We build lifting lids, hatches and height-adjusting panels, and we need an electric linear actuator to move them.
It fits between two existing brackets and runs from our own controller.

1. Volume: 20,000 a year.
2. Force: 2000 N, pushing and pulling.
3. Stroke: 200 mm, at 7.2 mm/s under full load.
4. Duty: 25%.
5. Power off: it holds the full load with no current.
6. Brackets: 8 mm clevis pins, parallel to each other, 305 mm apart when closed. The cheeks are 21 mm apart and reach 10 mm from the pin's centre towards the actuator. Nothing may extend more than 12 mm beyond either pin's centre.
7. Space: the body, with its cable exit, fits in a section of 90 x 50 mm.
8. Mass: 1.4 kg at most, with cable.
9. Supply: 24 V DC, reversed by our controller to change direction. The controller limits the current to 3.5 A and switches off after one second at that limit.
10. End of travel: it stops itself at both ends without help from the controller, and can always drive back out.
11. Position signal: two channels that also show direction, at least 5 pulses per millimetre on each. We supply 5 V for it.
12. Environment: outdoors, IP65. The cable's free end lies in our dry control box.
13. Repair: our workshop must be able to change a damaged cable without soldering.
14. Cost: 35 euros to make, complete, at the stated volume.

Processes and suppliers are open.

## Design

**What the brief fixes**

The output is 2000 N x 7.2 mm/s = 14.4 W. Closed, the pins are 305 mm apart and 200 mm of that is stroke, so 105 mm remains for everything that doesn't telescope. The load cases are 2000 N each way, starting under load, and running into an end stop at 3.5 A.

**Decisions**

1. **The motor lies beside the rod.** The motor is 102 mm long with its end caps, and in line it would use up the 105 mm. A motor of equal volume and 50 mm diameter would still take 65 mm. That leaves 40 mm, while lug, nut and thrust bearings need 14.5 + 25 + 13 = 52.5 mm. A worm drive with the 102 mm motor crosswise exceeds the 90 mm section. Parallel axes 37 mm apart let a Ø40 motor clear the screw's housing by 0.5 mm.

2. **The screw holds the load.** A ball screw runs more easily, but would leave the whole load to a brake. A single-start Tr12x3 has a lead angle of atan(3 / (π x 10.5)) = 5.2° and holds while thread friction stays above about 0.09. A 6 mm lead would give 10.3° and slip at a friction of 0.12.

3. **Screw torque sets motor and gearing.** With 65 N allowed for seal and guide drag, running takes 2065 N x 5.25 mm x tan(5.2° + 7.1°) = 2.4 N m. Starting at a friction of 0.18 takes 3.05 N m. The motor gives 0.142 N m at 3.5 A. Through 29.7:1 at 85% that is 3.6 N m, 1.17 times the starting need.

4. **Three spur stages, 12:36, 12:36 and 10:33.** Two stages would need 5.45:1 each. A ten-tooth, module 0.8 pinion would then drive a 44 mm wheel, too large for a 40 mm gearbox. Modules rise from 0.5 to 0.6 to 0.8 with the torque. Pinions are shifted +0.4 and wheels -0.4, which avoids weak roots at standard centres. The cost aim decides the two compound gears: sintered steel, filled with oil, running directly on hardened Ø3 axles without bushes. The second gear's bore sees 6 to 8 MPa, depending on direction.

5. **A brushed motor suits a two-wire reversing supply.** Brushless would need electronics inside and spend the cost aim there. Twelve coils of 28 turns at 0.4 mWb give 0.043 N m/A. Full load takes about 2.4 A, and (24 - 2.4 x 1.6 - 1) V / 0.0428 gives about 4,280 rpm, or 7.2 mm/s.

6. **Thrust goes into one web.** Two 8x16x5 thrust bearings, rated 4.9 kN static, stand on either side of a 3 mm web in the gear housing. A selected shim sets their play to 0.02-0.12 mm. A 607 ball bearing takes the gear load and floats axially. A pull passes through the screw's M6 tail. The lock nut's 4 N m clamps it with up to 3.3 kN, less what its locking insert takes; whether the joint stays closed at full thrust has still to be worked out. At the Ø4.6 relief the stress is at most (3300 + 2000) / 16.6 = 320 MPa under full thrust, and 390 MPa against the rear stop, where the current limit allows about 3.2 kN. Normalised C45 yields at about 340 MPa, so the screw must be ordered quenched and tempered (490 MPa), and the rotor's impact added to the sum.

7. **The rear lug is part of the gearbox cover.** In pull, the four M3 screws round the screw's axis carry up to 2000 x 14.5 / 26.5 / 2 = 550 N each, or 109 MPa plus preload. The soft gasket passes every load change to them, so their fatigue must be calculated. The lug's root has a 2 mm radius that starts 12.5 mm from the pin, clear of the brackets.

8. **Rod and screw as columns.** The rod is Ø20 x 2.5 aluminium tube. Over 505 mm it buckles at π² x 69,000 x 5,370 / 505² = 14 kN. The steel screw, over 203 mm at its Ø8.3 neck, buckles at about 12 kN. The brass nut's thread is shortest in engagement when closed: 19 mm, or 6.4 MPa.

9. **An extruded tube guides, seals and carries the switches.** A casting this long, with 1° of draft, would taper 3.9 mm a side. The extrusion has four screw ports whose ribs also key an acetal slider against the screw's torque, and a channel for a moulded switch strip.

10. **Stopping at the ends.** A cam on the slider works a switch at each end. Diodes across the switches let the motor drive back out. A tripped switch also shorts the motor through 2.2 ohms. Stopping should take about 0.35 mm of the 1.5 mm before the hard stop, to be tested.

11. **The sensor sits at the motor.** A two-pole magnet on the screw would give one pulse in 3 mm. On the motor shaft it gives 29.7 / 3 = 9.9 per millimetre.

12. **Parallel pins.** The eye screws into the rod, so its angle when tight is random. A laminated shim is peeled until the hole lies parallel to the lug's; each 0.025 mm leaf on a 1 mm pitch turns it 9°, and tightening takes up the rest.

13. **Sealing and cable.** Flat gaskets of nitrile rubber cover each joint face, soft washers sit under the outside screw heads, and an O-ring squeezed 22% wipes the rod. The six-core cable enters through a moulded elbow pinched in the cover and ends in a latched plug. The switch leads have their own plug and run in a duct under the bearing retainer.

**Making it at 20,000 a year**

- Housing, cover, front cap, motor plate and tail cap: die-cast A380, drafted, machined only at seats, faces and holes, then painted.
- Guide tube: extruded 6063-T6, faced, tapped and anodised.
- Rod, eye, screw, nut and motor can: turned. The screw's thread is cut; rolling it is the first saving to look at.
- Gears: sintered. Motor pinion: hobbed. Axles and motor shaft: headed and ground.
- Slider, tip guide and bush: moulded acetal, gated on flats so that the gate mark cannot rub.
- Switch strip and brush holder: moulded in glass-filled plastic. Cable elbow: moulded over the cable. Brush springs: coiled. Brush board: FR4, with the Hall sensor, the thermal switch and the brake resistor on it.
- Laminations and bearing retainer: stamped. Gaskets: cut from sheet.
- Bought: bearings, shims, O-ring, magnets, winding wire, commutator, brushes, switches, diodes, connectors, cable and fasteners.

**Assembly**

1. Build the motor: armature through the parked brushes, then can, tail cap and tie screws.
2. Press axles and dowels into the housing; fit screw, thrust bearings, shims and ball bearing.
3. Run on the nut; add tip guide and clip.
4. Slide the switch strip into the tube, pass its plug through the housing and screw the tube down.
5. Fit slider, rod, front cap and eye.
6. Mount the motor, plug in the switches, and close the duct with the retainer.
7. Fit gears, washer and lock nut, plug in the cable, and close the cover.

For service, five screws release the cover. Cable and switch leads then unplug.

**Check against the brief**

1. Volume: met, the processes above suit it.
2. Force: to be tested. By calculation the motor gives 1.17 times the starting need both ways, but that rests on an assumed thread friction of 0.18 and leaves out what the brake will take of the 3.5 A. The lug's root is estimated at 105 MPa, but a jam at 3.2 kN makes that 168 MPa, over A380's yield of about 160 MPa: it needs a larger radius or a thicker back, to be tested.
3. Stroke: met, 200 mm. Speed: 7.2 mm/s calculated, with no margin for losses in the cord and a warm winding; the winding must be recalculated; to be tested.
4. Duty: to be tested. The controller's one-second cut-off never acts at the running 2.4 A, and worked beyond 25% the motor could overheat. A thermal switch on the brush board therefore cuts the motor's supply; its temperature is to be set from the duty test. It closes again by itself as it cools, so the controller must switch off when the pulses stop, which the buyer has yet to confirm. Otherwise a lid could start to move unexpectedly.
5. Holding: missed. Only friction holds, which is to be tested, above all under vibration. A lid could sink onto someone, so before release the motor shaft needs a spring-applied brake, within the limits on current, mass and cost. It may release only while the motor itself is fed, so that it also holds after an end switch or the thermal switch has cut the motor off. Without any friction the load would put 2000 N x 3 mm / (2 x π) / 29.7 = 0.032 N m on that shaft, and the brake must hold more than this. Its size, place and feed are still to be worked out, and the model doesn't have it.
6. Brackets: met. Pins 305 mm apart, lug 18.5 and eye 20 mm wide, 10.5 and 8 mm beyond the pins. Screw heads stay about 12 mm from the pin, clear of the cheeks' 10 mm.
7. Space: met without the brake, about 80 x 43 mm over the elbow.
8. Mass: 1.2 kg estimated without the brake; to be weighed with it.
9. Supply: to be tested along with the force; about 2.4 A running and 3.0 A starting by calculation, to which the brake's current is added.
10. End stops: to be tested, above all the stopping distance. Once the thermal switch has opened, the motor can't drive back out until it has cooled, so the duty test must also show that the switch stays closed at 25%. Beyond that, the wait is a miss to be put to the buyer.
11. Signal: not met until a two-channel 5 V sensor that shows direction is chosen and drawn; with it, each channel gives 9.9 pulses/mm by calculation.
12. IP65: to be tested. There is no vent, so the case breathes through the cable and depends on the dry box. Nitrile cracks in ozone outdoors, so gaskets and O-ring need a weather-resistant grade such as HNBR.
13. Cable change: met, one plug.
14. Cost: not costed, which must be done before release. Sintered gears without bushes, the brushed motor and the extruded tube serve it; the brake and the thermal switch add to it.

One further trade-off: fully extended, slider and bush guide the rod over only 24.5 mm. The actuator must hang freely between its pins and take no side load.

design.py (build123d, millimetres) builds the pieces and their assembly, and ends with product, the parts list, where each made piece names the folder of its shop programs. Its other words: bodies: what moves as one, the first standing still; joins: how the copies of a body hold; joints: a tree, each at 0 in the pose drawn; stops: copies that meet at the end of a range; couples: gears, screws, belts and cables; followers: pushed along until they touch; cables: drawn only; order: each copy with the way it comes from, and how far; show: about six seconds of the product at work; stands: false if it is held, hung or bolted down; mounted: what a wall, door or bench holds; in_place: wound, tied or threaded where it sits; carries: the load of its use; yearly: how many are made in a year; spec: the ratings, loads, sizes and flows of such a product; lead: screwed in along its way; aside: pushed off its place meanwhile; drives: what moves each axis; tools: tool points with their payload. Part 1 of 3:

FILE: design.py
"""Parallel-motor linear actuator: 24 V, 2000 N, 200 mm stroke, 7.2 mm/s, IP65, with Hall feedback.

In the product X runs along the rod from the rear mounting hole, and Y from the rod to the motor.
A piece is built with its own z along the rod, its x toward the motor and its y along the mounting pins.
"""

from functools import cache
from math import acos, atan2, cos, degrees, hypot, pi, radians, sin, tan

from build123d import *


def polar(radius, angle, about=(0, 0)):
    return (about[0] + radius * cos(radians(angle)), about[1] + radius * sin(radians(angle)))


def bearing_of(start, end):
    return degrees(atan2(end[1] - start[1], end[0] - start[0]))


# Ratings and main sizes
HOLE_SPAN, STROKE, THRUST, SPEED = 305, 200, 2000, 7.2
OVERRUN = 1.5  # from a limit switch to the hard stop; the braked motor stops in 0.35
PIN_HOLE = 8  # for ISO 2341 clevis pins
CASE_R = 20  # gearbox and motor
AXIS_Z = CASE_R
MOTOR_Y = 37
MOTOR = (MOTOR_Y, 0)
DRAFT, CORE_DRAFT, CAST_R = 1, 3, 0.5
GATE_ROOM = 0.6  # for a gate's vestige, where a moulding slides or seats
THIN_GASKET, THICK_GASKET, SQUEEZE = 0.5, 1, 0.2  # full-face gaskets: the screws' force squeezes them, whatever the sheet's tolerance
THIN_GAP, THICK_GAP = THIN_GASKET * (1 - SQUEEZE), THICK_GASKET * (1 - SQUEEZE)
GASKET_WEB = 1.5  # round a hole
SEALING_WASHER = (3.2, 5.5, 0.5)  # under every screw head that is outside
TAP_DRILL = {2: 1.6, 3: 2.5}
CLEAR_M2, CLOSE_M3, CLEAR_M3 = 2.2, 3.2, 3.4

# Gear train, 29.7 to 1: module, pinion's teeth, wheel's teeth, wheel's width
STAGE_1, STAGE_2, STAGE_3 = (0.5, 12, 36, 3.5), (0.6, 12, 36, 4.5), (0.8, 10, 33, 6.5)
PRESSURE_ANGLE, SHIFT, BACKLASH = 20, 0.4, 0.05
PINION_ADDENDUM = 0.9
CENTRES = [m * (pinion + wheel) / 2 for m, pinion, wheel, _ in (STAGE_1, STAGE_2, STAGE_3)]
GEAR_2 = polar(CENTRES[2], 5)
REACH = hypot(MOTOR_Y - GEAR_2[0], GEAR_2[1])
SWING = degrees(acos((REACH**2 + CENTRES[0] ** 2 - CENTRES[1] ** 2) / (2 * REACH * CENTRES[0])))
GEAR_1 = polar(CENTRES[0], bearing_of(MOTOR, GEAR_2) + SWING, MOTOR)
GEAR_BORE, AXLE_SEAT_D, AXLE_JOURNAL_D, AXLE_DRILL = 3, 3.02, 2.97, 2.8
AXLE_SEAT_1, AXLE_SEAT_2, AXLE_END = 2.9, 5, 2.3  # pressed into the housing; slipped into the cover
AXLE_REAMED, AXLE_DRILLED = 0.2, 0.7  # beyond an axle's end
SHIM, END_PLAY = 0.2, 0.2  # on each side of a gear
PINION_2_L, PINION_3_L = 5.6, 7.2
MOTOR_PINION_L, MOTOR_PINION_BORE = 4.5, 3
HUB_D, HUB_R = 11, 0.5

# Rear cover; z = 0 is its joint face
COVER_H, CORNER_R = 15.5, 7
COVER_BACK, CASE_WALL = 3.5, 2.2
COVER_DRAFT = 1.5
LUG_W, LUG_T, LUG_L, LUG_R, LUG_CHAMFER, LUG_DRAFT = 20, 18.5, 25, 2, 1.2, 0.75
LUG_ROOT_R = 2  # the whole thrust passes this corner, both ways
LUG_POCKET_D, LUG_POCKET_DEPTH = 13.6, 11  # room for the lock nut
COVER_SCREWS = [(12, 15.5), (12, -15.5), (-14.5, 14.5), (-14.5, -14.5), (MOTOR_Y + 15.5, 0)]
SCREW_BOSS_D, HEAD_BOSS_D, HEAD_SINK_D, HEAD_SINK = 6.2, 9.4, 6, 3.6
PIN_BOSS_D = 7.6
DOWELS, DOWEL_D, DOWEL_L, DOWEL_BOSS_D = [(-5, -17), (MOTOR_Y, -17)], 2.5, 8, 4.4
DOWEL_PRESS, DOWEL_SLIP, DOWEL_DEPTH = 2.48, 2.53, 4.2
DOWEL_DRILL, DOWEL_DRILL_DEPTH = 2.4, 4.8
COVER_X = 30
LUG_HALF = LUG_T / 2 - (COVER_X - COVER_H) * tan(radians(LUG_DRAFT))  # at the hole

# Gear housing; z = 0 is its joint face
HOUSING_X = COVER_X + THIN_GAP
HOUSING_H, SOCKET_H = 8, 28
FLOOR_Z = 5.5
SOCKET_TOP, SOCKET_R = 16.5, 4
RECESS_Y, RECESS_DEPTH, RECESS_SLOPE = (-13.5, 9.5), 2.5, 1.5
SCREW_BEARING = (7, 19, 6)  # 607: bore, outside, width
THRUST_BEARING = (8, 16, 5)  # F8-16M
THRUST_SHIM, THRUST_SEAT_D, WEB, WEB_HOLE = 0.5, 16.1, 3, 9
SETTING_SHIM = (8.05, 14, 0.3)  # chosen from 0.1 to 0.7 for 0.02 to 0.12 of end play in the thrust bearings
BEARING_BOSS_Z, BEARING_BOSS_D = 1.8, 23.6
BEARING_FLOAT = 0.2  # each way, so that the thrust bearings alone take the thrust
BEARING_Z = BEARING_BOSS_Z + BEARING_FLOAT
BEARING_SEAT_END = BEARING_Z + SCREW_BEARING[2] + BEARING_FLOAT
REAR_THRUST_Z = BEARING_Z + SCREW_BEARING[2] + THRUST_SHIM
WEB_Z = REAR_THRUST_Z + THRUST_BEARING[2]
NUT_ROOM_Z, NUT_ROOM_D = 18.5, 21.6
LIP_H, LIP_ARC, LIP_ANGLES, LIP_PLAY = 1.3, 48, (0, 82.5, -82.5), 0.2  # the tube's pilots and the rear stop
TUBE_SCREW_Z, TUBE_SCREW_SINK = 20, 6.6
WIRE_WINDOW_Y, WIRE_WINDOW_W, WIRE_ROOM_W = (-17.3, -10.8), 19, 17.2  # the switch plug passes through
# The switch leads lie in a duct: between the case's wall, the bosses and a rib, and under the retainer's roof
DUCT_RIB, DUCT_RIB_T, DUCT_RIB_Z = [(17.6, 4.5), (22.6, 13.3), (28.5, 13.3)], 1.5, 2
DUCT_ROOF, ROOF_PLAY = [(0, 0), (10, 3), (13.5, 6.3), (19.2, 6.3), (23, 12.5), (28, 12.5), (28, CASE_R), (-9, CASE_R), (-9, 0)], 0.4
RETAINER_SCREWS = [(0, 12.3), (0, -12.3)]
RETAINER_T, RETAINER_BORE, RETAINER_D, RETAINER_EAR = 1, 16, 23, 6.8
SAVERS, SAVER_D, SAVER_Z = [(4.8, 13.3), (4.8, -13.3)], 4.2, 20  # cored to keep the walls even
SAVER_SLOT, SAVER_SLOT_AT, SAVER_SLOT_Z = (8, 2.4), (12.2, -0.5), 13.5
GEAR_2_BOSS_Z = 0.7
GEAR_1_BOSS_Z = 5
GEAR_1_L, GEAR_2_L = STAGE_1[3] + PINION_2_L, STAGE_2[3] + PINION_3_L
GEAR_1_X = HOUSING_X + GEAR_1_BOSS_Z - SHIM - END_PLAY - GEAR_1_L
GEAR_2_X = HOUSING_X + GEAR_2_BOSS_Z - SHIM - END_PLAY - GEAR_2_L
OUTPUT_GEAR_X = GEAR_2_X + 0.1
OUTPUT_GEAR_L = HOUSING_X + BEARING_Z - OUTPUT_GEAR_X

# Guide tube and front cap
TUBE_X, TUBE_L = HOUSING_X + SOCKET_H + THICK_GAP, 223
TUBE_D, RIB_D = 29, 6.8
TUBE_WALL = 1.5
PORT_CIRCLE, PORT_ANGLES, PORT_SLIT, PORT_THREAD = 14.6, (41, -41, 124, -124), 1.2, 10
PORTS = [polar(PORT_CIRCLE, angle) for angle in PORT_ANGLES]
CHANNEL_Y, CHANNEL_W, CHANNEL_MOUTH = -19.5, 20.4, 24.4
CAP_X, CAP_L = TUBE_X + TUBE_L + THICK_GAP, 7.5
CAP_BORE, BUSH_SEAT_D, BUSH_SEAT_DEPTH = 21, 24.4, 3.5  # the rod rides on its bush, clear of the cap
SEAL_CORD, SEAL_SEAT_D, SEAL_SEAT_DEPTH = 1.8, 22.8, 6  # ISO 3601 O-ring, squeezed 22%

# Rod, nut and lead screw
ROD_D, EYE_L, EYE_NOSE, EYE_R = 20, 17.5, 8, 3.5
ROD_BORE, ROD_THREAD, ROD_PITCH, EYE_PLUG, EYE_HOLLOW = 15, 16, 1, 8, (10, 6)
EYE_X = HOLE_SPAN + EYE_NOSE - EYE_L
EYE_SINK = 9
EYE_SHIM = (16.2, 19.6, 0.3)  # peeled from 0.6, 9 degrees a leaf, until the eye comes tight with its hole parallel to the lug's
RELIEF_D, RELIEF_W = 14.4, 2
SLIDER_X, SLIDER_L = TUBE_X + LIP_H + OVERRUN, 10
SLIDER_PLAY, SLIDER_FLAT, SLIDER_DRAFT, HEXAGON_PLAY = 0.3, -10, 0.6, 0.25
SLIDER_D = TUBE_D - 2 * TUBE_WALL - SLIDER_PLAY
KEY_TURN = 0.45  # the keys' play lies to one side, so that neither the screw nor the pinned eye can turn the cam off a switch
HEXAGON_L = SLIDER_L + 0.1  # the rod seats on the nut, and leaves the slider free
ROD_X = SLIDER_X + HEXAGON_L
ROD_L, ROD_THREAD_L, ROD_CHAMFER = EYE_X - EYE_SHIM[2] - ROD_X, 10, 0.3
NUT_L, NUT_HEX, NUT_FLANGE, NUT_PLUG = 25, 16.5, 2, 8
NUT_X = ROD_X + NUT_PLUG - NUT_L
# The thread is cut on the lathe, where a screw maker would roll it
LEAD_D, LEAD, FLANK_ANGLE, CREST_CLEARANCE = 12, 3, 30, 0.25  # Tr12x3 to ISO 2904
LEAD_DEPTH = LEAD / 2 + CREST_CLEARANCE
SCREW_ROOT_W, NUT_ROOT_W = 1, 1.1
# The lock nut, at 4 N m, clamps washer, gear, ball bearing and thrust shim against the step between these two diameters;
# the thrust bearings lie beyond the step, outside its grip
JOURNAL_D, GEAR_SEAT_D, GEAR_FLATS, TAIL_THREAD, TAIL_L = THRUST_BEARING[0], SCREW_BEARING[0], 6, 6, 11
NUT_WASHER = (6.4, 12, 1.6)  # ISO 7089
TAIL_INSET = 1.3  # the tail's shoulder lies inside the gear, so that the thread's last turn centres the washer
SCREW_X = OUTPUT_GEAR_X + TAIL_INSET - TAIL_L
FLATS_L = OUTPUT_GEAR_L - TAIL_INSET + 0.6  # they run on under the bearing, so the gear can't bottom on their end
STEP_Z = HOUSING_X + REAR_THRUST_Z - SCREW_X
COLLAR_Z = HOUSING_X + WEB_Z + WEB + THRUST_BEARING[2] + SETTING_SHIM[2] - SCREW_X
COLLAR_L, RUNOUT_L, RUNOUT_D = 1.2, 4, 8.3
COLLAR_CONE = (LEAD_D - RUNOUT_D) / 2  # it backs the collar's rim, and enters the nut's countersink
TIP_Z = NUT_X + NUT_L + STROKE + OVERRUN + 0.5 - SCREW_X
TIP_D, TIP_L, GUIDE_D, GUIDE_L = 6, 6, 14.7, 3.5
CLIP = (4, 9, 0.7)  # DIN 6799: groove, outside, thickness
BUSH_X = SLIDER_X + SLIDER_L + STROKE + OVERRUN
BUSH_BORE, BUSH_D, BUSH_HEAD_D = 20.16, 22.2, BUSH_SEAT_D + 0.09  # its head is pressed into the cap
BUSH_HEAD_Z = CAP_X - BUSH_X
BUSH_L = CAP_X + BUSH_SEAT_DEPTH - BUSH_X

# Limit switches in the tube's channel
STRIP_PLAY = 0.3  # at each end
STRIP_X = TUBE_X - THICK_GAP + STRIP_PLAY
STRIP_L, STRIP_W, STRIP_T = TUBE_L + 2 * (THICK_GAP - STRIP_PLAY), 17, 1
STRIP_Y = CHANNEL_Y + TUBE_WALL + 0.1
LEDGE_W, LEDGE_T, LEDGE_PLAY = 14.6, 1, 0.2
SPRUE_GROOVE_W = 4  # in the channel's floor, for the vestige of the strip's sprue
NIB_D, NIB_SPAN = 1.4, 17.26  # crush nibs beside each switch take up the strip's play in its slot
SWITCH_L, SWITCH_H, SWITCH_T = 19.8, 10.2, 6.4
SWITCH_Y, SWITCH_TOP = STRIP_Y + STRIP_T + SWITCH_T / 2, -4.7
SWITCH_HOLES, SWITCH_HOLE_Y, SWITCH_HOLE_D = (-2, 7.5), 7.3, 2.35
PEG_D, PEG_L = SWITCH_HOLE_D - 0.1, 3
SWITCH_MIDDLE, TERMINAL_PITCH, TERMINAL_L = sum(SWITCH_HOLES) / 2, 8.1, 3.2
BUTTON_R, BUTTON_OUT, BUTTON_TRAVEL = 1, 1.6, 1.1
BUTTON_PRESSED = 0.6  # at the stroke's ends; it trips at 0.5, part way up the cam's ramp
# The cam stands on a spring finger, 19 N/mm, which works a 1.5 N button and gives way if it bottoms
CAM_RAMP, CAM_FLAT, CAM_RISE, CAM_Y = 2.4, 0.5, 1.5, (-15.2, -12.2)
FINGER_T, FINGER_L, FINGER_GAP = 1.7, 7, 2.8
CAM_L, CAM_SLOPE = 2 * CAM_RAMP + CAM_FLAT, CAM_RISE / CAM_RAMP
CAM_FACE = SWITCH_TOP - BUTTON_OUT + BUTTON_TRAVEL
UP_THE_RAMP = (BUTTON_PRESSED - BUTTON_TRAVEL + CAM_RISE - BUTTON_R * (hypot(1, CAM_SLOPE) - 1)) / CAM_SLOPE
REAR_BUTTON_X = SLIDER_X + UP_THE_RAMP
FRONT_BUTTON_X = SLIDER_X + STROKE + CAM_L - UP_THE_RAMP
FORKS_X, FORK_Z, FORK_GAP, FORK_T, FORK_H = (146, 172, 198), 3.6, 3.55, 1.2, 2.6  # they grip the three leads, clear of the slider
DIODE_D, DIODE_L, DIODE_LEAD, DIODE_Z = 5.2, 9, 2, 1
BYPASS_FROM_BUTTON, BRAKE_FROM_BUTTON = 27, 52

# Motor; z = 0 of the plate is its mounting face, of the tail cap its gasket face
PLATE_X, PLATE_T, SPIGOT_L = HOUSING_X + HOUSING_H + THIN_GAP, 4, 2.5
CAN_X, CAN_L = PLATE_X + PLATE_T + THIN_GAP, 84.5
CAN_BORE = 35.4  # the wall carries the magnets' flux at under 1.7 T, and clears the tie screws by 0.2
BRUSH_ROOM_D, BRUSH_ROOM_L = 36, 14  # the can is bored out round the brush gear, ahead of the magnets
CAN_SEAT_D, CAN_SEAT_L, SPIGOT_D, SPIGOT_BORE = 37, 6.2, 36.95, 33.4
# A key on the brush holder clocks the can; the magnets are bonded on a mandrel that is keyed to the same groove
KEY_AT, KEY_D, KEY_H, KEYWAY_D, KEYWAY_L = (0, 16.9), 3.85, 3, 4, 11
TAIL_X, TAIL_T = CAN_X + CAN_L + THIN_GAP, 2.5
BOSS_D, BOSS_END_D, BOSS_NECK, BOSS_L, BOSS_R = 23.4, 13.4, 2, 10.5, 3
TIE_SCREWS, TIE_L = [polar(16, angle) for angle in (0, 180)], 90
MOUNT_SCREWS = [polar(13, angle) for angle in (135, 315)]
HOLDER_SCREWS = [polar(11.5, angle) for angle in (157, 337)]
PILOT_D, PILOT_L, PILOT_PLAY, PLATE_HOLE = 12, 2.5, 0.04, 9
MOTOR_BEARING = (5, 13, 4)  # 695
MOTOR_BOSS_D, STUD_D, STUD_Z = 17, 4.8, 10
TAIL_SEAT_Z, TAIL_ROOM = 1.5, (10, 10)
WAVE_WASHER, WAVE_GAP = (9.5, 12.7, 0.15), 1  # 1.5 high when free; it lets the rear bearing float
TAIL_SEAT_END = TAIL_SEAT_Z + MOTOR_BEARING[2] + WAVE_GAP
SHAFT_D, PINION_SEAT_D, SHAFT_COLLAR_D = 6, 3.02, 7.5  # the collar stops the stack and the commutator
SHAFT_X = GEAR_1_X + PINION_2_L - 0.3
FRONT_BEARING_X = PLATE_X + PLATE_T + SPIGOT_L - MOTOR_BEARING[2]
REAR_BEARING_X = TAIL_X + TAIL_SEAT_Z
SHAFT_BODY = (FRONT_BEARING_X + MOTOR_BEARING[2] - SHAFT_X, REAR_BEARING_X - SHAFT_X)
SHAFT_L = SHAFT_BODY[1] + MOTOR_BEARING[2] + 1
STACK_X, LAMINATIONS, LAMINATION_T, LAMINATION_BORE = 69, 90, 0.5, 5.92
STACK_L = LAMINATIONS * LAMINATION_T
ARMATURE_D, SLOTS, SLOT_R, TOOTH_W, SLOT_MOUTH = 27, 12, (6, 12.5), 2, 1.6
END_TURNS, END_TURNS_R = 9, (4, SLOT_R[1])
MAGNET_L, MAGNET_BORE, MAGNET_ARC = 52, 27.8, 110  # of a high-coercivity grade, which bears being reversed by a plain relay
BOARD_T, BOARD_D, BOARD_HOLE = 1.6, 35, 13.6
BRUSH_BOARD_X = PLATE_X + STUD_Z
HOLDER_X = BRUSH_BOARD_X + BOARD_T
HOLDER_H, HOLDER_WALL, HOLDER_BORE, HOLDER_REACH, HOLDER_EAR_T = 5.6, 1.4, BOARD_HOLE, 17.4, 2
BRUSH_W, BRUSH_T, BRUSH_END, BRUSH_PLAY = 5, 4, 11.5, 0.2
SPRING_D, SPRING_WIRE, SPRING_FREE = 3.6, 0.3, 7
SPRING_L = HOLDER_REACH - HOLDER_WALL - BRUSH_END
PIGTAIL_R, PIGTAIL_SLOT, PIGTAIL_PAD = 10.6, (8.6, 12), (-7.5, 10)  # the slot allows 1.6 of wear
BRUSH_PARK = 0.8  # a fork in the pigtails' slots holds the brushes back while the armature goes in
COMMUTATOR_D, COMMUTATOR_L, COMMUTATOR_X = 12, 10.5, HOLDER_X - 0.8  # it reaches into the board's hole, 0.8 clear all round
RING_D, RING_L, HALL_R = COMMUTATOR_D, 3, 9.2  # the ring magnet lies against the commutator, the sensor beside it on the board
THERMAL_SWITCH, THERMAL_ANGLE, THERMAL_R = (6.3, 15, 3.2), 240, 11.9  # flat on the board, 0.3 clear of the motor plate
# Molex Nano-Fit headers and plugs
PIN_PITCH, HEADER_W, HEADER_ROW, HEADER_H, MATED_H, LATCH = 2.5, 8.4, 3.5, 8.8, 15.6, (2.8, 5.2)
PLUG_GRIP = 0.08
MOTOR_SOCKET_ANGLE, MOTOR_SOCKET_R, SWITCH_SOCKET_ANGLE, SWITCH_SOCKET_R = 38, 11, 94, 11.25
# Both stand in one window through plate and housing: its corners about each header, outward and to the side
WINDOW_CORNERS = ([(7.7, 5.8), (7.7, -4.7), (15, -4.7), (17.2, -2.9), (17.2, 2.9)], [(16.2, -3), (16.2, 3), (14, 4.7), (9.1, 4.7)])

# Cable elbow; x runs outward from the motor's axis, z = 0 is the cover's joint face
LEAD_ANGLE, CABLE_D, CABLE_BEND = 45, 5.4, 3
NECK_W, NECK_Z = 8, -3.7
FLANGE_W, FLANGE_T, FLANGE_Z = 13.5, 2, (-10.2, 1.5)
ELBOW_AXIS, ELBOW_TOP, ELBOW_Z, ELBOW_R = 25.5, 29.4, (-8, 2.3), 6
ELBOW_FOOT = 16
INNER_LIP_W, INNER_LIP_R, INNER_LIP_Z = 13, (15.4, 17.4), (-10.2, 2.9)  # it laps cover and housing by 2.5 all round
RELIEF_L, RELIEF_CORE, RELIEF_RIB, RELIEF_RIBS, RIB_PITCH = 8.4, 6.8, 7.8, 3, 2.7
SHEATH_END, CABLE_OUT = ELBOW_FOOT - 1, ELBOW_Z[1] + RELIEF_L + 1


# ---------------------------------------------------------------- sketches and features


def discs(points, d):
    with BuildSketch() as sketch:
        with Locations(*points):
            Circle(d / 2)
    return sketch.sketch


def drafted(sketch, start, end, draft=0):
    """The sketch drawn from one height to another, narrowing by the draft."""
    with BuildPart() as part:
        extrude(sketch, abs(end - start), dir=(0, 0, 1), taper=draft)
        if end < start:
            mirror(about=Plane.XY, mode=Mode.REPLACE)
    return Pos(0, 0, start) * part.part


def rounds(points, d, start, end, draft=0):
    """Round bosses or holes, d across at the start."""
    with BuildPart() as part:
        with Locations(*[Pos(x, y, start) * Rot(180 * (end < start), 0, 0) for x, y in points]):
            height = abs(end - start)
            if draft:
                Cone(d / 2, d / 2 - height * tan(radians(draft)), height, align=(Align.CENTER, Align.CENTER, Align.MIN))
            else:
                Cylinder(d / 2, height, align=(Align.CENTER, Align.CENTER, Align.MIN))
    return part.part


def blunt(core, end, radius=CAST_R):
    """A core with the edges round its tip rounded; the tip is its highest (1) or lowest (-1) end."""
    with BuildPart() as part:
        add(core)
        fillet(part.edges().group_by(Axis.Z)[-1 if end > 0 else 0], radius)
    return part.part


def tapped(points, size, start, thread_end, drill_end):
    with BuildPart() as part:
        add(rounds(points, size, start, thread_end))
        add(rounds(points, TAP_DRILL[size], start, drill_end))
    return part.part


def lead_in(points, d, z, way, size=0.3):
    """The chamfer at the mouth of holes that run from z in the given way."""
    return rounds(points, d + 2 * size, z, z + way * size, 45)


def half_section(*corners):
    """What is revolved about z: corners as (diameter, z)."""
    with BuildSketch(Plane.XZ) as sketch:
        with BuildLine():
            Polyline(*[(d / 2, z) for d, z in corners], close=True)
        make_face()
    return sketch.sketch


def ring(bore, outside, length):
    with BuildPart() as part:
        revolve(half_section((bore, 0), (outside, 0), (outside, length), (bore, length)), Axis.Z)
    return part.part


def circles_at(part, z):
    """The round edges at a height, the smallest first."""
    return part.edges().filter_by(GeomType.CIRCLE).filter_by_position(Axis.Z, z - 0.01, z + 0.01).sort_by(SortBy.RADIUS)


def corners_of(sketch):
    """The vertices at which the outline has a kink."""
    def kinked(vertex):
        spot = Vector(vertex)
        ways = [edge % end for edge in sketch.edges() for end in (0, 1) if (edge @ end - spot).length < 1e-4]
        return abs(ways[0].dot(ways[1])) < 0.995
    return [vertex for vertex in sketch.vertices() if kinked(vertex)]


CENTRE = [(0, 0)]


def case_outline(inset=0):
    with BuildSketch() as sketch:
        with Locations(((MOTOR_Y - CASE_R + inset) / 2, 0)):
            Rectangle(MOTOR_Y + CASE_R - inset, 2 * (CASE_R - inset))
        fillet(sketch.vertices().group_by(Axis.X)[0], CORNER_R - inset)
        with Locations(MOTOR):
            Circle(CASE_R - inset)
    return sketch.sketch


@cache
def gear_room():
    """The inside of the gearbox at its joint, with the bosses of the cover screws."""
    with BuildSketch() as sketch:
        add(case_outline(CASE_WALL))
        add(discs(COVER_SCREWS, SCREW_BOSS_D), mode=Mode.SUBTRACT)
        for spot in COVER_SCREWS:
            outward = 0 if spot[1] == 0 else bearing_of((0, 0), spot) if spot[0] < 0 else bearing_of((spot[0], 0), spot)
            with Locations(Pos(*spot) * Rot(0, 0, outward)):
                Rectangle(SCREW_BOSS_D, SCREW_BOSS_D, align=(Align.MIN, Align.CENTER), mode=Mode.SUBTRACT)
        with Locations(*[(x, y - DOWEL_BOSS_D / 2) for x, y in DOWELS]):
            SlotCenterToCenter(DOWEL_BOSS_D, DOWEL_BOSS_D, rotation=90, mode=Mode.SUBTRACT)
        offset(amount=-0.9)
        offset(amount=0.9)
    return sketch.sketch


def beside(angle, radius, side=0, about=(0, 0)):
    """A place about the motor: outward at the angle, and to that line's side."""
    return polar(side, angle + 90, polar(radius, angle, about))


def lead_window(about=(0, 0)):
    with BuildSketch() as sketch:
        Polygon(*[beside(angle, *corner, about) for angle, corners in zip((MOTOR_SOCKET_ANGLE, SWITCH_SOCKET_ANGLE), WINDOW_CORNERS) for corner in corners], align=None)
        fillet(sketch.vertices(), 0.8)
    return sketch.sketch


def channel_outline(inset=0):
    half, mouth = CHANNEL_W / 2 - inset, CHANNEL_MOUTH / 2 - inset
    with BuildSketch() as sketch:
        Polygon((CHANNEL_Y + inset, -half), (PORTS[2][0], -mouth), (PORTS[2][0], mouth), (CHANNEL_Y + inset, half), align=None)
        fillet(sketch.vertices().group_by(Axis.X)[0], 2 - inset)
    return sketch.sketch


@cache
def tube_outline():
    with BuildSketch() as sketch:
        Circle(TUBE_D / 2)
        add(discs(PORTS, RIB_D))
        add(channel_outline())
        fillet(corners_of(sketch), 0.5)
    return sketch.sketch


@cache
def tube_room():
    """The inside of the tube: the ribs stand into the bore, and key the slider."""
    with BuildSketch() as sketch:
        Circle(TUBE_D / 2 - TUBE_WALL)
        add(channel_outline(TUBE_WALL))
        add(discs(PORTS, RIB_D), mode=Mode.SUBTRACT)
        fillet(corners_of(sketch), 0.4)
    return sketch.sketch


def gear_outline(stage, pinion):
    """Involute teeth with the first on +x; pinions are shifted outward and wheels inward."""
    module, teeth = stage[0], stage[1] if pinion else stage[2]
    shift, addendum = (SHIFT, PINION_ADDENDUM) if pinion else (-SHIFT, 1)
    pitch, pressure = module * teeth / 2, radians(PRESSURE_ANGLE)
    base, tip, root = pitch * cos(pressure), pitch + module * (addendum + shift), pitch + module * (shift - 1.25)
    thickness = module * (pi / 2 + 2 * shift * tan(pressure)) - BACKLASH

    def half_angle(radius):
        angle = acos(min(base / radius, 1))
        return degrees(thickness / (2 * pitch) + tan(pressure) - pressure - tan(angle) + angle)

    foot = root + 0.2 * module
    radii = [foot + (tip - foot) * k / 4 for k in range(5)]
    with BuildSketch() as sketch:
        with BuildLine():
            for tooth in range(teeth):
                middle, step = 360 * tooth / teeth, 360 / teeth
                rise = Spline(*[polar(r, middle - half_angle(r)) for r in radii])
                fall = Spline(*[polar(r, middle + half_angle(r)) for r in reversed(radii)])
                ThreePointArc(rise @ 1, polar(tip, middle), fall @ 0)
                ThreePointArc(fall @ 1, polar(root, middle + step / 2), polar(foot, middle + step - half_angle(foot)))
        make_face()
    return sketch.sketch


def thread_turn(crest, root, root_width):
    """One turn of a trapezoidal groove, from the crest's diameter to the root's, starting on +x at z = 0."""
    mouth = crest + 0.2 * (1 if crest > root else -1)
    wide = root_width / 2 + abs(mouth - root) / 2 * tan(radians(FLANK_ANGLE / 2))
    with BuildPart() as part:
        section = half_section((root, -root_width / 2), (mouth, -wide), (mouth, wide), (root, root_width / 2))
        sweep(section, Edge.make_helix(LEAD, LEAD, root / 2), is_frenet=True)
    return part.part


# ---------------------------------------------------------------- gearbox


def about_motor(points):
    return [(MOTOR_Y + x, y) for x, y in points]


def socket_room():
    with BuildSketch() as sketch:
        Circle(NUT_ROOM_D / 2)
        RectangleRounded(-WIRE_WINDOW_Y[0] - 1, WIRE_ROOM_W, 1.5, align=(Align.MAX, Align.CENTER))
        fillet(corners_of(sketch), 1.5)
    return sketch.sketch


def wire_window():
    with BuildSketch() as sketch:
        with Locations((sum(WIRE_WINDOW_Y) / 2, 0)):
            RectangleRounded(WIRE_WINDOW_Y[1] - WIRE_WINDOW_Y[0], WIRE_WINDOW_W, 1.5)
    return sketch.sketch


def saver_slot():
    with BuildSketch() as sketch:
        with Locations(SAVER_SLOT_AT):
            SlotOverall(*SAVER_SLOT, rotation=90)
    return sketch.sketch


@cache
def housing_body():
    """The gear housing as the die forms it, without its machined holes."""
    with BuildSketch() as socket:
        with Locations(((SOCKET_TOP - CASE_R) / 2, 0)):
            Rectangle(SOCKET_TOP + CASE_R, 2 * CASE_R)
        fillet(socket.vertices().group_by(Axis.X)[0], CORNER_R)
        fillet(socket.vertices().group_by(Axis.X)[-1], SOCKET_R)
    with BuildSketch() as recesses:
        floor, out = CASE_R - RECESS_DEPTH - 0.3, 2 * RECESS_SLOPE
        Polygon((RECESS_Y[0] + RECESS_SLOPE, floor), (RECESS_Y[1] - RECESS_SLOPE, floor),
                (RECESS_Y[1] - RECESS_SLOPE + out, floor + 2 * RECESS_DEPTH), (RECESS_Y[0] + RECESS_SLOPE - out, floor + 2 * RECESS_DEPTH), align=None)
    with BuildSketch() as bearing_boss:
        Circle(BEARING_BOSS_D / 2 + 0.2)
        SlotCenterToCenter(2 * RETAINER_SCREWS[0][1], 5.6, rotation=90)
        fillet(corners_of(bearing_boss), 0.5)
    with BuildSketch() as rib:
        for start, end in zip(DUCT_RIB, DUCT_RIB[1:]):
            SlotCenterPoint((Vector(start) + Vector(end)) / 2, end, DUCT_RIB_T)
    lip_h = THICK_GAP + LIP_H
    inner, outer = NUT_ROOM_D + 0.2, TUBE_D - 2 * TUBE_WALL - LIP_PLAY
    with BuildSketch() as lip_ends:
        Polygon((0, 0), polar(TUBE_D, -LIP_ARC / 2), polar(TUBE_D, LIP_ARC / 2), align=None)
    with BuildPart() as lip:
        revolve(half_section((inner, 0), (outer, 0), (outer - 0.15, lip_h), (inner + 0.15, lip_h)), Axis.Z)
        add(drafted(lip_ends.sketch, 0, lip_h, 2), mode=Mode.INTERSECT)
    with BuildPart() as part:
        add(drafted(case_outline(), 0, HOUSING_H, DRAFT))
        add(drafted(socket.sketch, 0, SOCKET_H, DRAFT))
        recess = drafted(recesses.sketch, SOCKET_H, HOUSING_H, DRAFT)
        add([recess, recess.mirror(Plane.XZ)], mode=Mode.SUBTRACT)
        add([Pos(0, 0, SOCKET_H) * Rot(0, 0, angle) * lip.part for angle in LIP_ANGLES])
        add(blunt(drafted(gear_room(), 0, FLOOR_Z, CORE_DRAFT), 1), mode=Mode.SUBTRACT)
        add(drafted(bearing_boss.sketch, FLOOR_Z, BEARING_BOSS_Z, CORE_DRAFT))
        add(drafted(rib.sketch, FLOOR_Z, DUCT_RIB_Z, CORE_DRAFT))
        add(rounds([GEAR_2], PIN_BOSS_D + 0.5, FLOOR_Z, GEAR_2_BOSS_Z, CORE_DRAFT))
        add(rounds([GEAR_1], PIN_BOSS_D, FLOOR_Z, GEAR_1_BOSS_Z, CORE_DRAFT))
        add(blunt(drafted(socket_room(), SOCKET_H, NUT_ROOM_Z, CORE_DRAFT), -1), mode=Mode.SUBTRACT)
        add(drafted(wire_window(), SOCKET_H, NUT_ROOM_Z, 2), mode=Mode.SUBTRACT)
        add(drafted(wire_window(), BEARING_BOSS_Z, NUT_ROOM_Z, 1.2), mode=Mode.SUBTRACT)
        add(rounds(PORTS, TUBE_SCREW_SINK, 0, TUBE_SCREW_Z, 1.1), mode=Mode.SUBTRACT)
        add(blunt(rounds(SAVERS, SAVER_D, FLOOR_Z, SAVER_Z, 2), 1), mode=Mode.SUBTRACT)
        add(blunt(drafted(saver_slot(), 0, SAVER_SLOT_Z, 1.5), 1), mode=Mode.SUBTRACT)
        add(drafted(lead_window(MOTOR), FLOOR_Z - 1, HOUSING_H, 2), mode=Mode.SUBTRACT)
    return part.part


COVER_THREAD, RETAINER_THREAD = (8.5, 10), (8, 9.5)  # ends of thread and of drilled hole


def axle_hole(centre, mouth, way, depth):
    """A blind hole, drilled and reamed, for an axle that goes in to the depth."""
    with BuildPart() as part:
        add(rounds([centre], AXLE_DRILL, mouth, mouth + way * (depth + AXLE_DRILLED)))
        add(rounds([centre], GEAR_BORE, mouth, mouth + way * (depth + AXLE_REAMED)))
        add(lead_in([centre], GEAR_BORE, mouth, way))
    return part.part


def make_gear_housing():
    with BuildPart() as part:
        add(housing_body())
        # Bearing seats on both sides of the web
        add(rounds(CENTRE, SCREW_BEARING[1], BEARING_BOSS_Z, BEARING_SEAT_END), mode=Mode.SUBTRACT)
        add(lead_in(CENTRE, SCREW_BEARING[1], BEARING_BOSS_Z, 1), mode=Mode.SUBTRACT)
        add(rounds(CENTRE, THRUST_SEAT_D, BEARING_Z, WEB_Z), mode=Mode.SUBTRACT)
        add(rounds(CENTRE, WEB_HOLE, WEB_Z, WEB_Z + WEB), mode=Mode.SUBTRACT)
        add(rounds(CENTRE, THRUST_SEAT_D, WEB_Z + WEB, NUT_ROOM_Z), mode=Mode.SUBTRACT)
        add(lead_in(CENTRE, THRUST_SEAT_D, NUT_ROOM_Z, -1), mode=Mode.SUBTRACT)
        # Motor pilot, axles and dowels
        add(rounds([MOTOR], PILOT_D, FLOOR_Z, HOUSING_H), mode=Mode.SUBTRACT)
        add(lead_in([MOTOR], PILOT_D, HOUSING_H, -1), mode=Mode.SUBTRACT)
        add(rounds([GEAR_1], GEAR_BORE, GEAR_1_BOSS_Z, HOUSING_H), mode=Mode.SUBTRACT)
        add(lead_in([GEAR_1], GEAR_BORE, GEAR_1_BOSS_Z, 1), mode=Mode.SUBTRACT)
        add(axle_hole(GEAR_2, GEAR_2_BOSS_Z, 1, AXLE_SEAT_2), mode=Mode.SUBTRACT)
        add(rounds(DOWELS, DOWEL_DRILL, 0, DOWEL_DRILL_DEPTH), mode=Mode.SUBTRACT)
        add(rounds(DOWELS, DOWEL_PRESS, 0, DOWEL_DEPTH), mode=Mode.SUBTRACT)
        # Screw holes
        add(rounds(PORTS, CLEAR_M3, TUBE_SCREW_Z, SOCKET_H), mode=Mode.SUBTRACT)
        add(rounds(about_motor(MOUNT_SCREWS), CLEAR_M3, FLOOR_Z, HOUSING_H), mode=Mode.SUBTRACT)
        add(tapped(COVER_SCREWS[:4], 3, 0, *COVER_THREAD), mode=Mode.SUBTRACT)
        add(rounds(COVER_SCREWS[4:], 3, 0, HOUSING_H), mode=Mode.SUBTRACT)
        add(tapped(RETAINER_SCREWS, 3, BEARING_BOSS_Z, *RETAINER_THREAD), mode=Mode.SUBTRACT)
    return part.part


def elbow_neck(grip=0):
    """The U that the elbow's neck fills in the cover's wall, drawn across the wall."""
    with BuildSketch(Plane.YZ) as sketch:
        with Locations((0, NECK_Z)):
            Circle(NECK_W / 2 + grip)
        foot, mouth = NECK_W / 2 + grip, NECK_W / 2 + grip + 0.2
        Polygon((-foot, NECK_Z), (foot, NECK_Z), (mouth, 0), (-mouth, 0), align=None)
        with Locations((0, 0)):
            Rectangle(2 * NECK_W, NECK_W, align=(Align.CENTER, Align.MIN), mode=Mode.SUBTRACT)
    return sketch.sketch


COVER_FLOOR = COVER_BACK - COVER_H
COVER_BOSS_1_Z, COVER_BOSS_2_Z = (x - SHIM - END_PLAY - COVER_X for x in (GEAR_1_X, GEAR_2_X))
COVER_BOSSES = [(GEAR_1, COVER_BOSS_1_Z), (GEAR_2, COVER_BOSS_2_Z)]
HOUSING_BOSSES = [(GEAR_1, GEAR_1_BOSS_Z), (GEAR_2, GEAR_2_BOSS_Z)]


@cache
def cover_body():
    """The rear cover as the die forms it, without its machined holes."""
    with BuildSketch() as lug:
        RectangleRounded(LUG_W, LUG_T, LUG_R)
    with BuildPart() as part:
        add(drafted(case_outline(), 0, -COVER_H, COVER_DRAFT))
        fillet(part.edges().group_by(Axis.Z)[0], 1)
        add(drafted(lug.sketch, -COVER_H, -COVER_H - LUG_L, LUG_DRAFT))
        chamfer(part.edges().group_by(Axis.Z)[0], LUG_CHAMFER)
        fillet(part.faces().filter_by(Axis.Z).sort_by(Axis.Z)[1].inner_wires()[0].edges(), LUG_ROOT_R)
        add(blunt(drafted(gear_room(), 0, COVER_FLOOR, 2), -1), mode=Mode.SUBTRACT)
        add(rounds(COVER_SCREWS, HEAD_BOSS_D, COVER_FLOOR, COVER_FLOOR + 2, CORE_DRAFT) & drafted(case_outline(1), -COVER_H, 0))
        add(rounds([GEAR_1], PIN_BOSS_D + 0.6, COVER_FLOOR, COVER_BOSS_1_Z, CORE_DRAFT))
        add(rounds([GEAR_2], PIN_BOSS_D, COVER_FLOOR, COVER_BOSS_2_Z, CORE_DRAFT))
        add(blunt(rounds(CENTRE, LUG_POCKET_D, COVER_FLOOR, COVER_FLOOR - LUG_POCKET_DEPTH, 2), -1), mode=Mode.SUBTRACT)
        slot = Pos(*MOTOR) * Rot(0, 0, LEAD_ANGLE) * Pos(ELBOW_FOOT - 1, 0) * elbow_neck()
        extrude(slot, CASE_R, dir=(*polar(1, LEAD_ANGLE), 0), mode=Mode.SUBTRACT)
    return part.part


def make_rear_cover():
    with BuildPart() as part:
        add(cover_body())
        add(rounds(COVER_SCREWS, CLEAR_M3, 0, -COVER_H), mode=Mode.SUBTRACT)
        add(rounds(COVER_SCREWS, HEAD_SINK_D, -COVER_H, HEAD_SINK - COVER_H), mode=Mode.SUBTRACT)
        for centre, top in COVER_BOSSES:
            add(axle_hole(centre, top, -1, AXLE_END), mode=Mode.SUBTRACT)
        add(rounds(DOWELS, DOWEL_DRILL, 0, -DOWEL_DRILL_DEPTH), mode=Mode.SUBTRACT)
        add(rounds(DOWELS, DOWEL_SLIP, 0, -DOWEL_DEPTH), mode=Mode.SUBTRACT)
        with Locations((0, 0, -COVER_X)):
            Cylinder(PIN_HOLE / 2, 2 * LUG_T, rotation=(90, 0, 0), mode=Mode.SUBTRACT)
        chamfer(part.edges().filter_by(lambda e: abs(e.center(CenterOf.MASS).Z + COVER_X) < 0.1 and abs(e.length - pi * PIN_HOLE) < 0.1), 0.4)
    return part.part


def cover_gasket_outline():
    """The whole joint face; it hangs on the dowels."""
    with BuildSketch() as room:
        add(gear_room())
        add(discs(DOWELS, DOWEL_SLIP + 2 * GASKET_WEB), mode=Mode.SUBTRACT)
    with BuildSketch() as sketch:
        add(case_outline())
        add(room.sketch, mode=Mode.SUBTRACT)
        add(discs(COVER_SCREWS, CLOSE_M3), mode=Mode.SUBTRACT)
        add(discs(DOWELS, DOWEL_SLIP), mode=Mode.SUBTRACT)
    return sketch.sketch


def make_cover_gasket():
    with BuildPart() as part:
        extrude(cover_gasket_outline(), THIN_GASKET)
    return part.part


def retainer_outline():
    """A ring with two ears over the ball bearing, and the roof of the leads' duct."""
    with BuildSketch() as sketch:
        add(gear_room())
        offset(amount=-ROOF_PLAY)
        Polygon(*DUCT_ROOF, align=None, mode=Mode.INTERSECT)
        Circle(RETAINER_D / 2)
        SlotCenterToCenter(2 * RETAINER_SCREWS[0][1], RETAINER_EAR, rotation=90)
        fillet(corners_of(sketch), 1)
    return sketch.sketch


def make_bearing_retainer():
    with BuildPart() as part:
        extrude(retainer_outline(), RETAINER_T)
        add(rounds(CENTRE, RETAINER_BORE, 0, RETAINER_T), mode=Mode.SUBTRACT)
        add(rounds(RETAINER_SCREWS, CLEAR_M3, 0, RETAINER_T), mode=Mode.SUBTRACT)
    return part.part


def compound_gear(wheel_stage, pinion_stage, pinion_length):
    with BuildPart() as part:
        extrude(gear_outline(pinion_stage, pinion=True), pinion_length)
        extrude(Pos(0, 0, pinion_length) * gear_outline(wheel_stage, pinion=False), wheel_stage[3])
        add(rounds(CENTRE, GEAR_BORE, 0, pinion_length + wheel_stage[3]), mode=Mode.SUBTRACT)
    return part.part


def make_first_gear():
    return compound_gear(STAGE_1, STAGE_2, PINION_2_L)


def make_second_gear():
    return compound_gear(STAGE_2, STAGE_3, PINION_3_L)


def axle_journal(gear_length):
    return gear_length + 2 * (SHIM + END_PLAY) + AXLE_END


def axle(gear_length, seat):
    """A seat that is pressed into the housing, and a journal that carries the gear and ends in the cover."""
    with BuildPart() as part:
        add(rounds(CENTRE, AXLE_JOURNAL_D, 0, -axle_journal(gear_length)))
        add(rounds(CENTRE, AXLE_SEAT_D, 0, seat))
        ends = part.edges().filter_by(GeomType.CIRCLE).sort_by(Axis.Z)
        chamfer([ends[0], ends[-1]], 0.3)
    return part.part


def make_first_axle():
    return axle(GEAR_1_L, AXLE_SEAT_1)


def make_second_axle():
    return axle(GEAR_2_L, AXLE_SEAT_2)


def double_d(play=0.12):
    with BuildSketch() as sketch:
        Circle((GEAR_SEAT_D + play) / 2)
        Rectangle(2 * GEAR_SEAT_D, GEAR_FLATS + play, mode=Mode.INTERSECT)
    return sketch.sketch


def output_hub():
    with BuildPart() as part:
        add(rounds(CENTRE, HUB_D + 2, 0, STAGE_3[3]))
        add(rounds(CENTRE, HUB_D, 0, OUTPUT_GEAR_L))
        fillet(circles_at(part, STAGE_3[3])[0], HUB_R)
    return part.part


def make_output_gear():
    with BuildPart() as part:
        extrude(gear_outline(STAGE_3, pinion=False), STAGE_3[3])
        add(output_hub())
        extrude(double_d(), OUTPUT_GEAR_L, mode=Mode.SUBTRACT)
    return part.part


def make_motor_pinion():
    with BuildPart() as part:
        extrude(gear_outline(STAGE_1, pinion=True), MOTOR_PINION_L)
        add(rounds(CENTRE, MOTOR_PINION_BORE, 0, MOTOR_PINION_L), mode=Mode.SUBTRACT)
    return part.part


# ---------------------------------------------------------------- screw, nut and rod

THREAD_START = COLLAR_Z + COLLAR_L + COLLAR_CONE + RUNOUT_L
CLIP_Z = TIP_Z + GUIDE_L + 0.1
SCREW_L = TIP_Z + TIP_L
TAIL_RELIEF = (4.6, 2)
SCREW_HELIX_Z = THREAD_START - LEAD / 2  # the middle of the groove passes +x here
NUT_HELIX_Z = (SCREW_X + SCREW_HELIX_Z + LEAD / 2 - NUT_X) % LEAD - 2 * LEAD


CLIP_GROOVE = 0.8
SCREW_TAIL = [(TAIL_THREAD - 1.4, 0), (TAIL_THREAD, 0.7), (TAIL_THREAD, TAIL_L), (GEAR_SEAT_D - 0.6, TAIL_L), (GEAR_SEAT_D, TAIL_L + 0.3),
              (GEAR_SEAT_D, STEP_Z), (JOURNAL_D, STEP_Z), (JOURNAL_D, COLLAR_Z), (LEAD_D, COLLAR_Z)]
SCREW_RUNOUT = [(LEAD_D, COLLAR_Z + COLLAR_L), (RUNOUT_D, THREAD_START - RUNOUT_L), (RUNOUT_D, THREAD_START), (LEAD_D, THREAD_START)]
SCREW_TIP = [(TIP_D - 0.8, SCREW_L), (TIP_D, SCREW_L - 0.4), (TIP_D, TIP_Z), (RUNOUT_D, TIP_Z), (LEAD_D, TIP_Z - (LEAD_D - RUNOUT_D) / 2)]


def groove(d, start, end):
    """What a grooving tool takes, down to the diameter d."""
    with BuildPart() as part:
        revolve(half_section((d, start), (2 * CASE_R, start), (2 * CASE_R, end), (d, end)), Axis.Z)
    return part.part


def make_lead_screw():
    with BuildPart() as part:
        revolve(half_section((0, 0), *SCREW_TAIL, *SCREW_RUNOUT, *reversed(SCREW_TIP), (0, SCREW_L)), Axis.Z)
        add(groove(TAIL_RELIEF[0], TAIL_L - TAIL_RELIEF[1], TAIL_L), mode=Mode.SUBTRACT)
        add(groove(CLIP[0], CLIP_Z, CLIP_Z + CLIP_GROOVE), mode=Mode.SUBTRACT)
        with Locations(*[(0, side * (GEAR_FLATS + JOURNAL_D) / 2, TAIL_L + FLATS_L / 2) for side in (1, -1)]):
            Box(JOURNAL_D, JOURNAL_D, FLATS_L, mode=Mode.SUBTRACT)
        turn = thread_turn(LEAD_D, LEAD_D - 2 * LEAD_DEPTH, SCREW_ROOT_W)
        turns = int((TIP_Z - THREAD_START) / LEAD) + 2
        for first in (0, 1):
            add([Pos(0, 0, SCREW_HELIX_Z + k * LEAD) * turn for k in range(first, turns, 2)], mode=Mode.SUBTRACT, clean=False)
    return part.part


NUT_FLANGE_Z = SLIDER_X - NUT_X
NUT_MINOR, NUT_CHAMFER = LEAD_D - LEAD, 1.9


def plug(end, shoulder):
    """The M16x1 plug that goes into the rod, from its end to its shoulder."""
    return [(ROD_THREAD - 1.4, end), (ROD_THREAD, end + (0.7 if shoulder > end else -0.7)), (ROD_THREAD, shoulder), (ROD_D, shoulder)]


NUT_SHOULDER = NUT_L - NUT_PLUG
NUT_TAIL = [(ROD_THREAD - 0.6, 0), (ROD_THREAD, 0.3), (ROD_THREAD, NUT_FLANGE_Z - NUT_FLANGE), (ROD_D, NUT_FLANGE_Z - NUT_FLANGE)]
NUT_BORE = [(NUT_MINOR + 2 * NUT_CHAMFER, NUT_L), (NUT_MINOR, NUT_L - NUT_CHAMFER), (NUT_MINOR, NUT_CHAMFER), (NUT_MINOR + 2 * NUT_CHAMFER, 0)]


def make_drive_nut():
    with BuildPart() as part:
        revolve(half_section(*NUT_TAIL, *reversed(plug(NUT_L, NUT_SHOULDER)), *NUT_BORE), Axis.Z)
        add(groove(RELIEF_D, NUT_SHOULDER, NUT_SHOULDER + RELIEF_W), mode=Mode.SUBTRACT)
        with BuildSketch(Plane.XY.offset(NUT_FLANGE_Z)):
            Circle(ROD_D)
            RegularPolygon(NUT_HEX / 2, 6, major_radius=False, rotation=30, mode=Mode.SUBTRACT)
        extrude(amount=HEXAGON_L, mode=Mode.SUBTRACT)
        turn = thread_turn(NUT_MINOR, NUT_MINOR + 2 * LEAD_DEPTH, NUT_ROOT_W)
        for first in (0, 1):
            add([Pos(0, 0, NUT_HELIX_Z + k * LEAD) * turn for k in range(first, NUT_L // LEAD + 4, 2)], mode=Mode.SUBTRACT, clean=False)
    return part.part


def slider_hexagon():
    with BuildSketch() as sketch:
        RegularPolygon((NUT_HEX + HEXAGON_PLAY) / 2, 6, major_radius=False, rotation=30)
    return sketch.sketch


def cam_finger():
    """A post on the slider's flat, the finger that runs back from it, and the cam on the finger's end."""
    foot = CAM_FACE - CAM_RISE
    with BuildSketch(Plane.YZ.offset(CAM_Y[0])) as side:
        Polygon((foot - FINGER_T - 0.05, 0), (foot - FINGER_T + 0.05, SLIDER_L), (foot - 0.05, SLIDER_L), (foot, CAM_L), (foot, 0), align=None)
    with BuildSketch(Plane.YZ.offset(CAM_Y[0])) as cam:
        Polygon((foot, 0), (foot, CAM_L), (CAM_FACE, CAM_L - CAM_RAMP), (CAM_FACE, CAM_RAMP), align=None)
    with BuildSketch(Plane.XZ) as plan:
        Polygon((CAM_Y[0], 0), (0, 0), (0, SLIDER_L), (CAM_Y[0] + 0.1, SLIDER_L), align=None)
    with BuildPart() as part:
        extrude(side.sketch, SLIDER_FLAT + 1 - CAM_Y[0], dir=(1, 0, 0))
        extrude(cam.sketch, CAM_Y[1] + 0.5 - CAM_Y[0], dir=(1, 0, 0))
        extrude(plan.sketch, TUBE_D, both=True, mode=Mode.INTERSECT)
    return part.part

def finger_gap():
    """The tapered slot that frees the finger from the slider's flat; it keeps off the hexagon's corner."""
    outer, inner, foot = CAM_Y[1], CAM_Y[1] + FINGER_GAP, CAM_FACE - CAM_RISE
    with BuildSketch() as sketch:
        Polygon((outer, foot - 3), (inner, foot - 3), (inner, foot + 1), (outer, CAM_FACE + 0.8), align=None)
    return blunt(drafted(sketch.sketch, 0, FINGER_L, CORE_DRAFT), 1)


def gate_flat(diameter, length):
    """What a round moulding loses on +x, so that its gate stays clear of the bore round it."""
    with BuildSketch() as sketch:
        with Locations((diameter / 2 - GATE_ROOM, 0)):
            Rectangle(diameter, diameter, align=(Align.MIN, Align.CENTER))
    return drafted(sketch.sketch, 0, length, -SLIDER_DRAFT)


def make_slider():
    """Keys the nut to the tube's ribs, and presses the limit switches with its cam."""
    keyways = [polar(PORT_CIRCLE, angle + KEY_TURN) for angle in PORT_ANGLES]
    with BuildSketch() as flat:
        with Locations((SLIDER_FLAT + SLIDER_L * tan(radians(SLIDER_DRAFT)), 0)):
            Rectangle(TUBE_D, TUBE_D, align=(Align.MAX, Align.CENTER))
    with BuildPart() as part:
        add(rounds(CENTRE, SLIDER_D, 0, SLIDER_L, SLIDER_DRAFT))
        add(rounds(keyways, RIB_D + SLIDER_PLAY, 0, SLIDER_L, -SLIDER_DRAFT), mode=Mode.SUBTRACT)
        add(drafted(flat.sketch, SLIDER_L, 0, SLIDER_DRAFT), mode=Mode.SUBTRACT)
        add(gate_flat(SLIDER_D, SLIDER_L), mode=Mode.SUBTRACT)
        add(cam_finger())
        add(finger_gap(), mode=Mode.SUBTRACT)
        add(drafted(slider_hexagon(), 0, SLIDER_L, SLIDER_DRAFT), mode=Mode.SUBTRACT)
    return part.part


def make_tip_guide():
    with BuildPart() as part:
        revolve(half_section(
            (TIP_D + 0.3, 0), (9.2, 0), (9.4, GUIDE_L / 2), (11.6, GUIDE_L / 2), (11.8, 0), (GUIDE_D, 0),
            (GUIDE_D - 0.08, GUIDE_L - 0.6), (GUIDE_D - 1.2, GUIDE_L), (TIP_D + 0.2, GUIDE_L)), Axis.Z)
        add(gate_flat(GUIDE_D, GUIDE_L), mode=Mode.SUBTRACT)
    return part.part


def make_rod():
    with BuildPart() as part:
        revolve(half_section(
            (ROD_THREAD, 0), (ROD_D - 2 * ROD_CHAMFER, 0), (ROD_D, ROD_CHAMFER), (ROD_D, ROD_L - ROD_CHAMFER), (ROD_D - 2 * ROD_CHAMFER, ROD_L), (ROD_THREAD, ROD_L),
            (ROD_THREAD, ROD_L - ROD_THREAD_L), (ROD_BORE, ROD_L - ROD_THREAD_L), (ROD_BORE, ROD_THREAD_L), (ROD_THREAD, ROD_THREAD_L)), Axis.Z)
    return part.part


def make_rod_eye():
    with BuildPart() as part:
        revolve(half_section((0, -EYE_PLUG), *plug(-EYE_PLUG, 0), (ROD_D, EYE_L), (0, EYE_L)), Axis.Z)
        add(groove(RELIEF_D, -RELIEF_W, 0), mode=Mode.SUBTRACT)
        add(rounds(CENTRE, EYE_HOLLOW[0], -EYE_PLUG, EYE_HOLLOW[1] - EYE_PLUG), mode=Mode.SUBTRACT)
        fillet(part.edges().sort_by(Axis.Z)[-1], EYE_R)
        with Locations((0, 0, EYE_L - EYE_NOSE)):
            Cylinder(PIN_HOLE / 2, 2 * ROD_D, rotation=(90, 0, 0), mode=Mode.SUBTRACT)
            for side in (90, -90):
                add(Rot(side, 0, 0) * lead_in(CENTRE, PIN_HOLE - 0.2, ROD_D / 2, -1, (EYE_SINK - PIN_HOLE) / 2 + 0.1), mode=Mode.SUBTRACT)
    return part.part


# ---------------------------------------------------------------- guide tube


@cache
def tube_section():
    """The extruded section, with slit screw ports, the ledges that hold the switch strip and the groove under it."""
    with BuildSketch() as room:
        add(tube_room())
        for side in (1, -1):
            with Locations((STRIP_Y + STRIP_T + LEDGE_PLAY + LEDGE_T / 2, side * (LEDGE_W / 2 + 2))):
                RectangleRounded(LEDGE_T, 4, 0.4, mode=Mode.SUBTRACT)
        with Locations((STRIP_Y, 0)):
            RectangleRounded(2 * GATE_ROOM, SPRUE_GROOVE_W, 0.4)
        add(discs(PORTS, TAP_DRILL[3]))
        for angle, port in zip(PORT_ANGLES, PORTS):
            with Locations(Pos(*port) * Rot(0, 0, angle)):
                Rectangle(RIB_D, PORT_SLIT, align=(Align.MAX, Align.CENTER))
    with BuildSketch() as sketch:
        add(tube_outline())
        add(room.sketch, mode=Mode.SUBTRACT)
    return sketch.sketch


def make_guide_tube():
    with BuildPart() as part:
        extrude(tube_section(), TUBE_L)
        add(rounds(PORTS, 3, 0, PORT_THREAD), mode=Mode.SUBTRACT)
        add(rounds(PORTS, 3, TUBE_L, TUBE_L - PORT_THREAD), mode=Mode.SUBTRACT)
    return part.part


def tube_gasket_outline():
    """The whole end of the tube; the screws pass through it."""
    with BuildSketch() as sketch:
        add(tube_outline())
        add(tube_room(), mode=Mode.SUBTRACT)
        add(discs(PORTS, CLOSE_M3), mode=Mode.SUBTRACT)
    return sketch.sketch


def make_tube_gasket():
    with BuildPart() as part:
        extrude(tube_gasket_outline(), THICK_GASKET)
    return part.part


def cap_pocket():
    with BuildSketch() as sketch:
        with Locations((CHANNEL_Y + 4.2, 0)):
            SlotOverall(15, 3.4, rotation=90)
    return sketch.sketch


@cache
def cap_body():
    """The front cap as the die forms it, without its machined holes."""
    with BuildPart() as part:
        add(drafted(tube_outline(), 0, CAP_L, DRAFT))
        fillet(part.edges().group_by(Axis.Z)[-1], 0.4)
        add(blunt(drafted(cap_pocket(), 0, CAP_L - 2.5, CORE_DRAFT), 1), mode=Mode.SUBTRACT)
        add(rounds(PORTS, CLEAR_M3, CAP_L, 0, 0.8), mode=Mode.SUBTRACT)
    return part.part


def make_front_cap():
    with BuildPart() as part:
        add(cap_body())
        add(rounds(CENTRE, BUSH_SEAT_D, 0, BUSH_SEAT_DEPTH), mode=Mode.SUBTRACT)
        add(lead_in(CENTRE, BUSH_SEAT_D, 0, 1), mode=Mode.SUBTRACT)
        add(rounds(CENTRE, SEAL_SEAT_D, 0, SEAL_SEAT_DEPTH), mode=Mode.SUBTRACT)
        add(rounds(CENTRE, CAP_BORE, 0, CAP_L), mode=Mode.SUBTRACT)
    return part.part


def make_rod_bush():
    """Guides the rod, closes the seal's groove, and passes the slider's stop load to the cap's shoulder."""
    with BuildPart() as part:
        revolve(half_section(
            (BUSH_BORE + 0.24, 0), (BUSH_D - 0.06, 0), (BUSH_D + 0.12, BUSH_HEAD_Z), (BUSH_HEAD_D, BUSH_HEAD_Z),
            (BUSH_HEAD_D, BUSH_L - 0.6), (BUSH_HEAD_D - 0.5, BUSH_L), (BUSH_BORE, BUSH_L)), Axis.Z)
        add(Pos(0, 0, BUSH_HEAD_Z) * gate_flat(BUSH_HEAD_D, BUSH_L - BUSH_HEAD_Z), mode=Mode.SUBTRACT)
    return part.part


# Each switch: its button's place on the rod's axis, and the way its body runs from there
SWITCHES = [(REAR_BUTTON_X, 1), (FRONT_BUTTON_X, -1)]
DIODES_X = [x + way * reach for reach in (BYPASS_FROM_BUTTON, BRAKE_FROM_BUTTON) for x, way in SWITCHES]
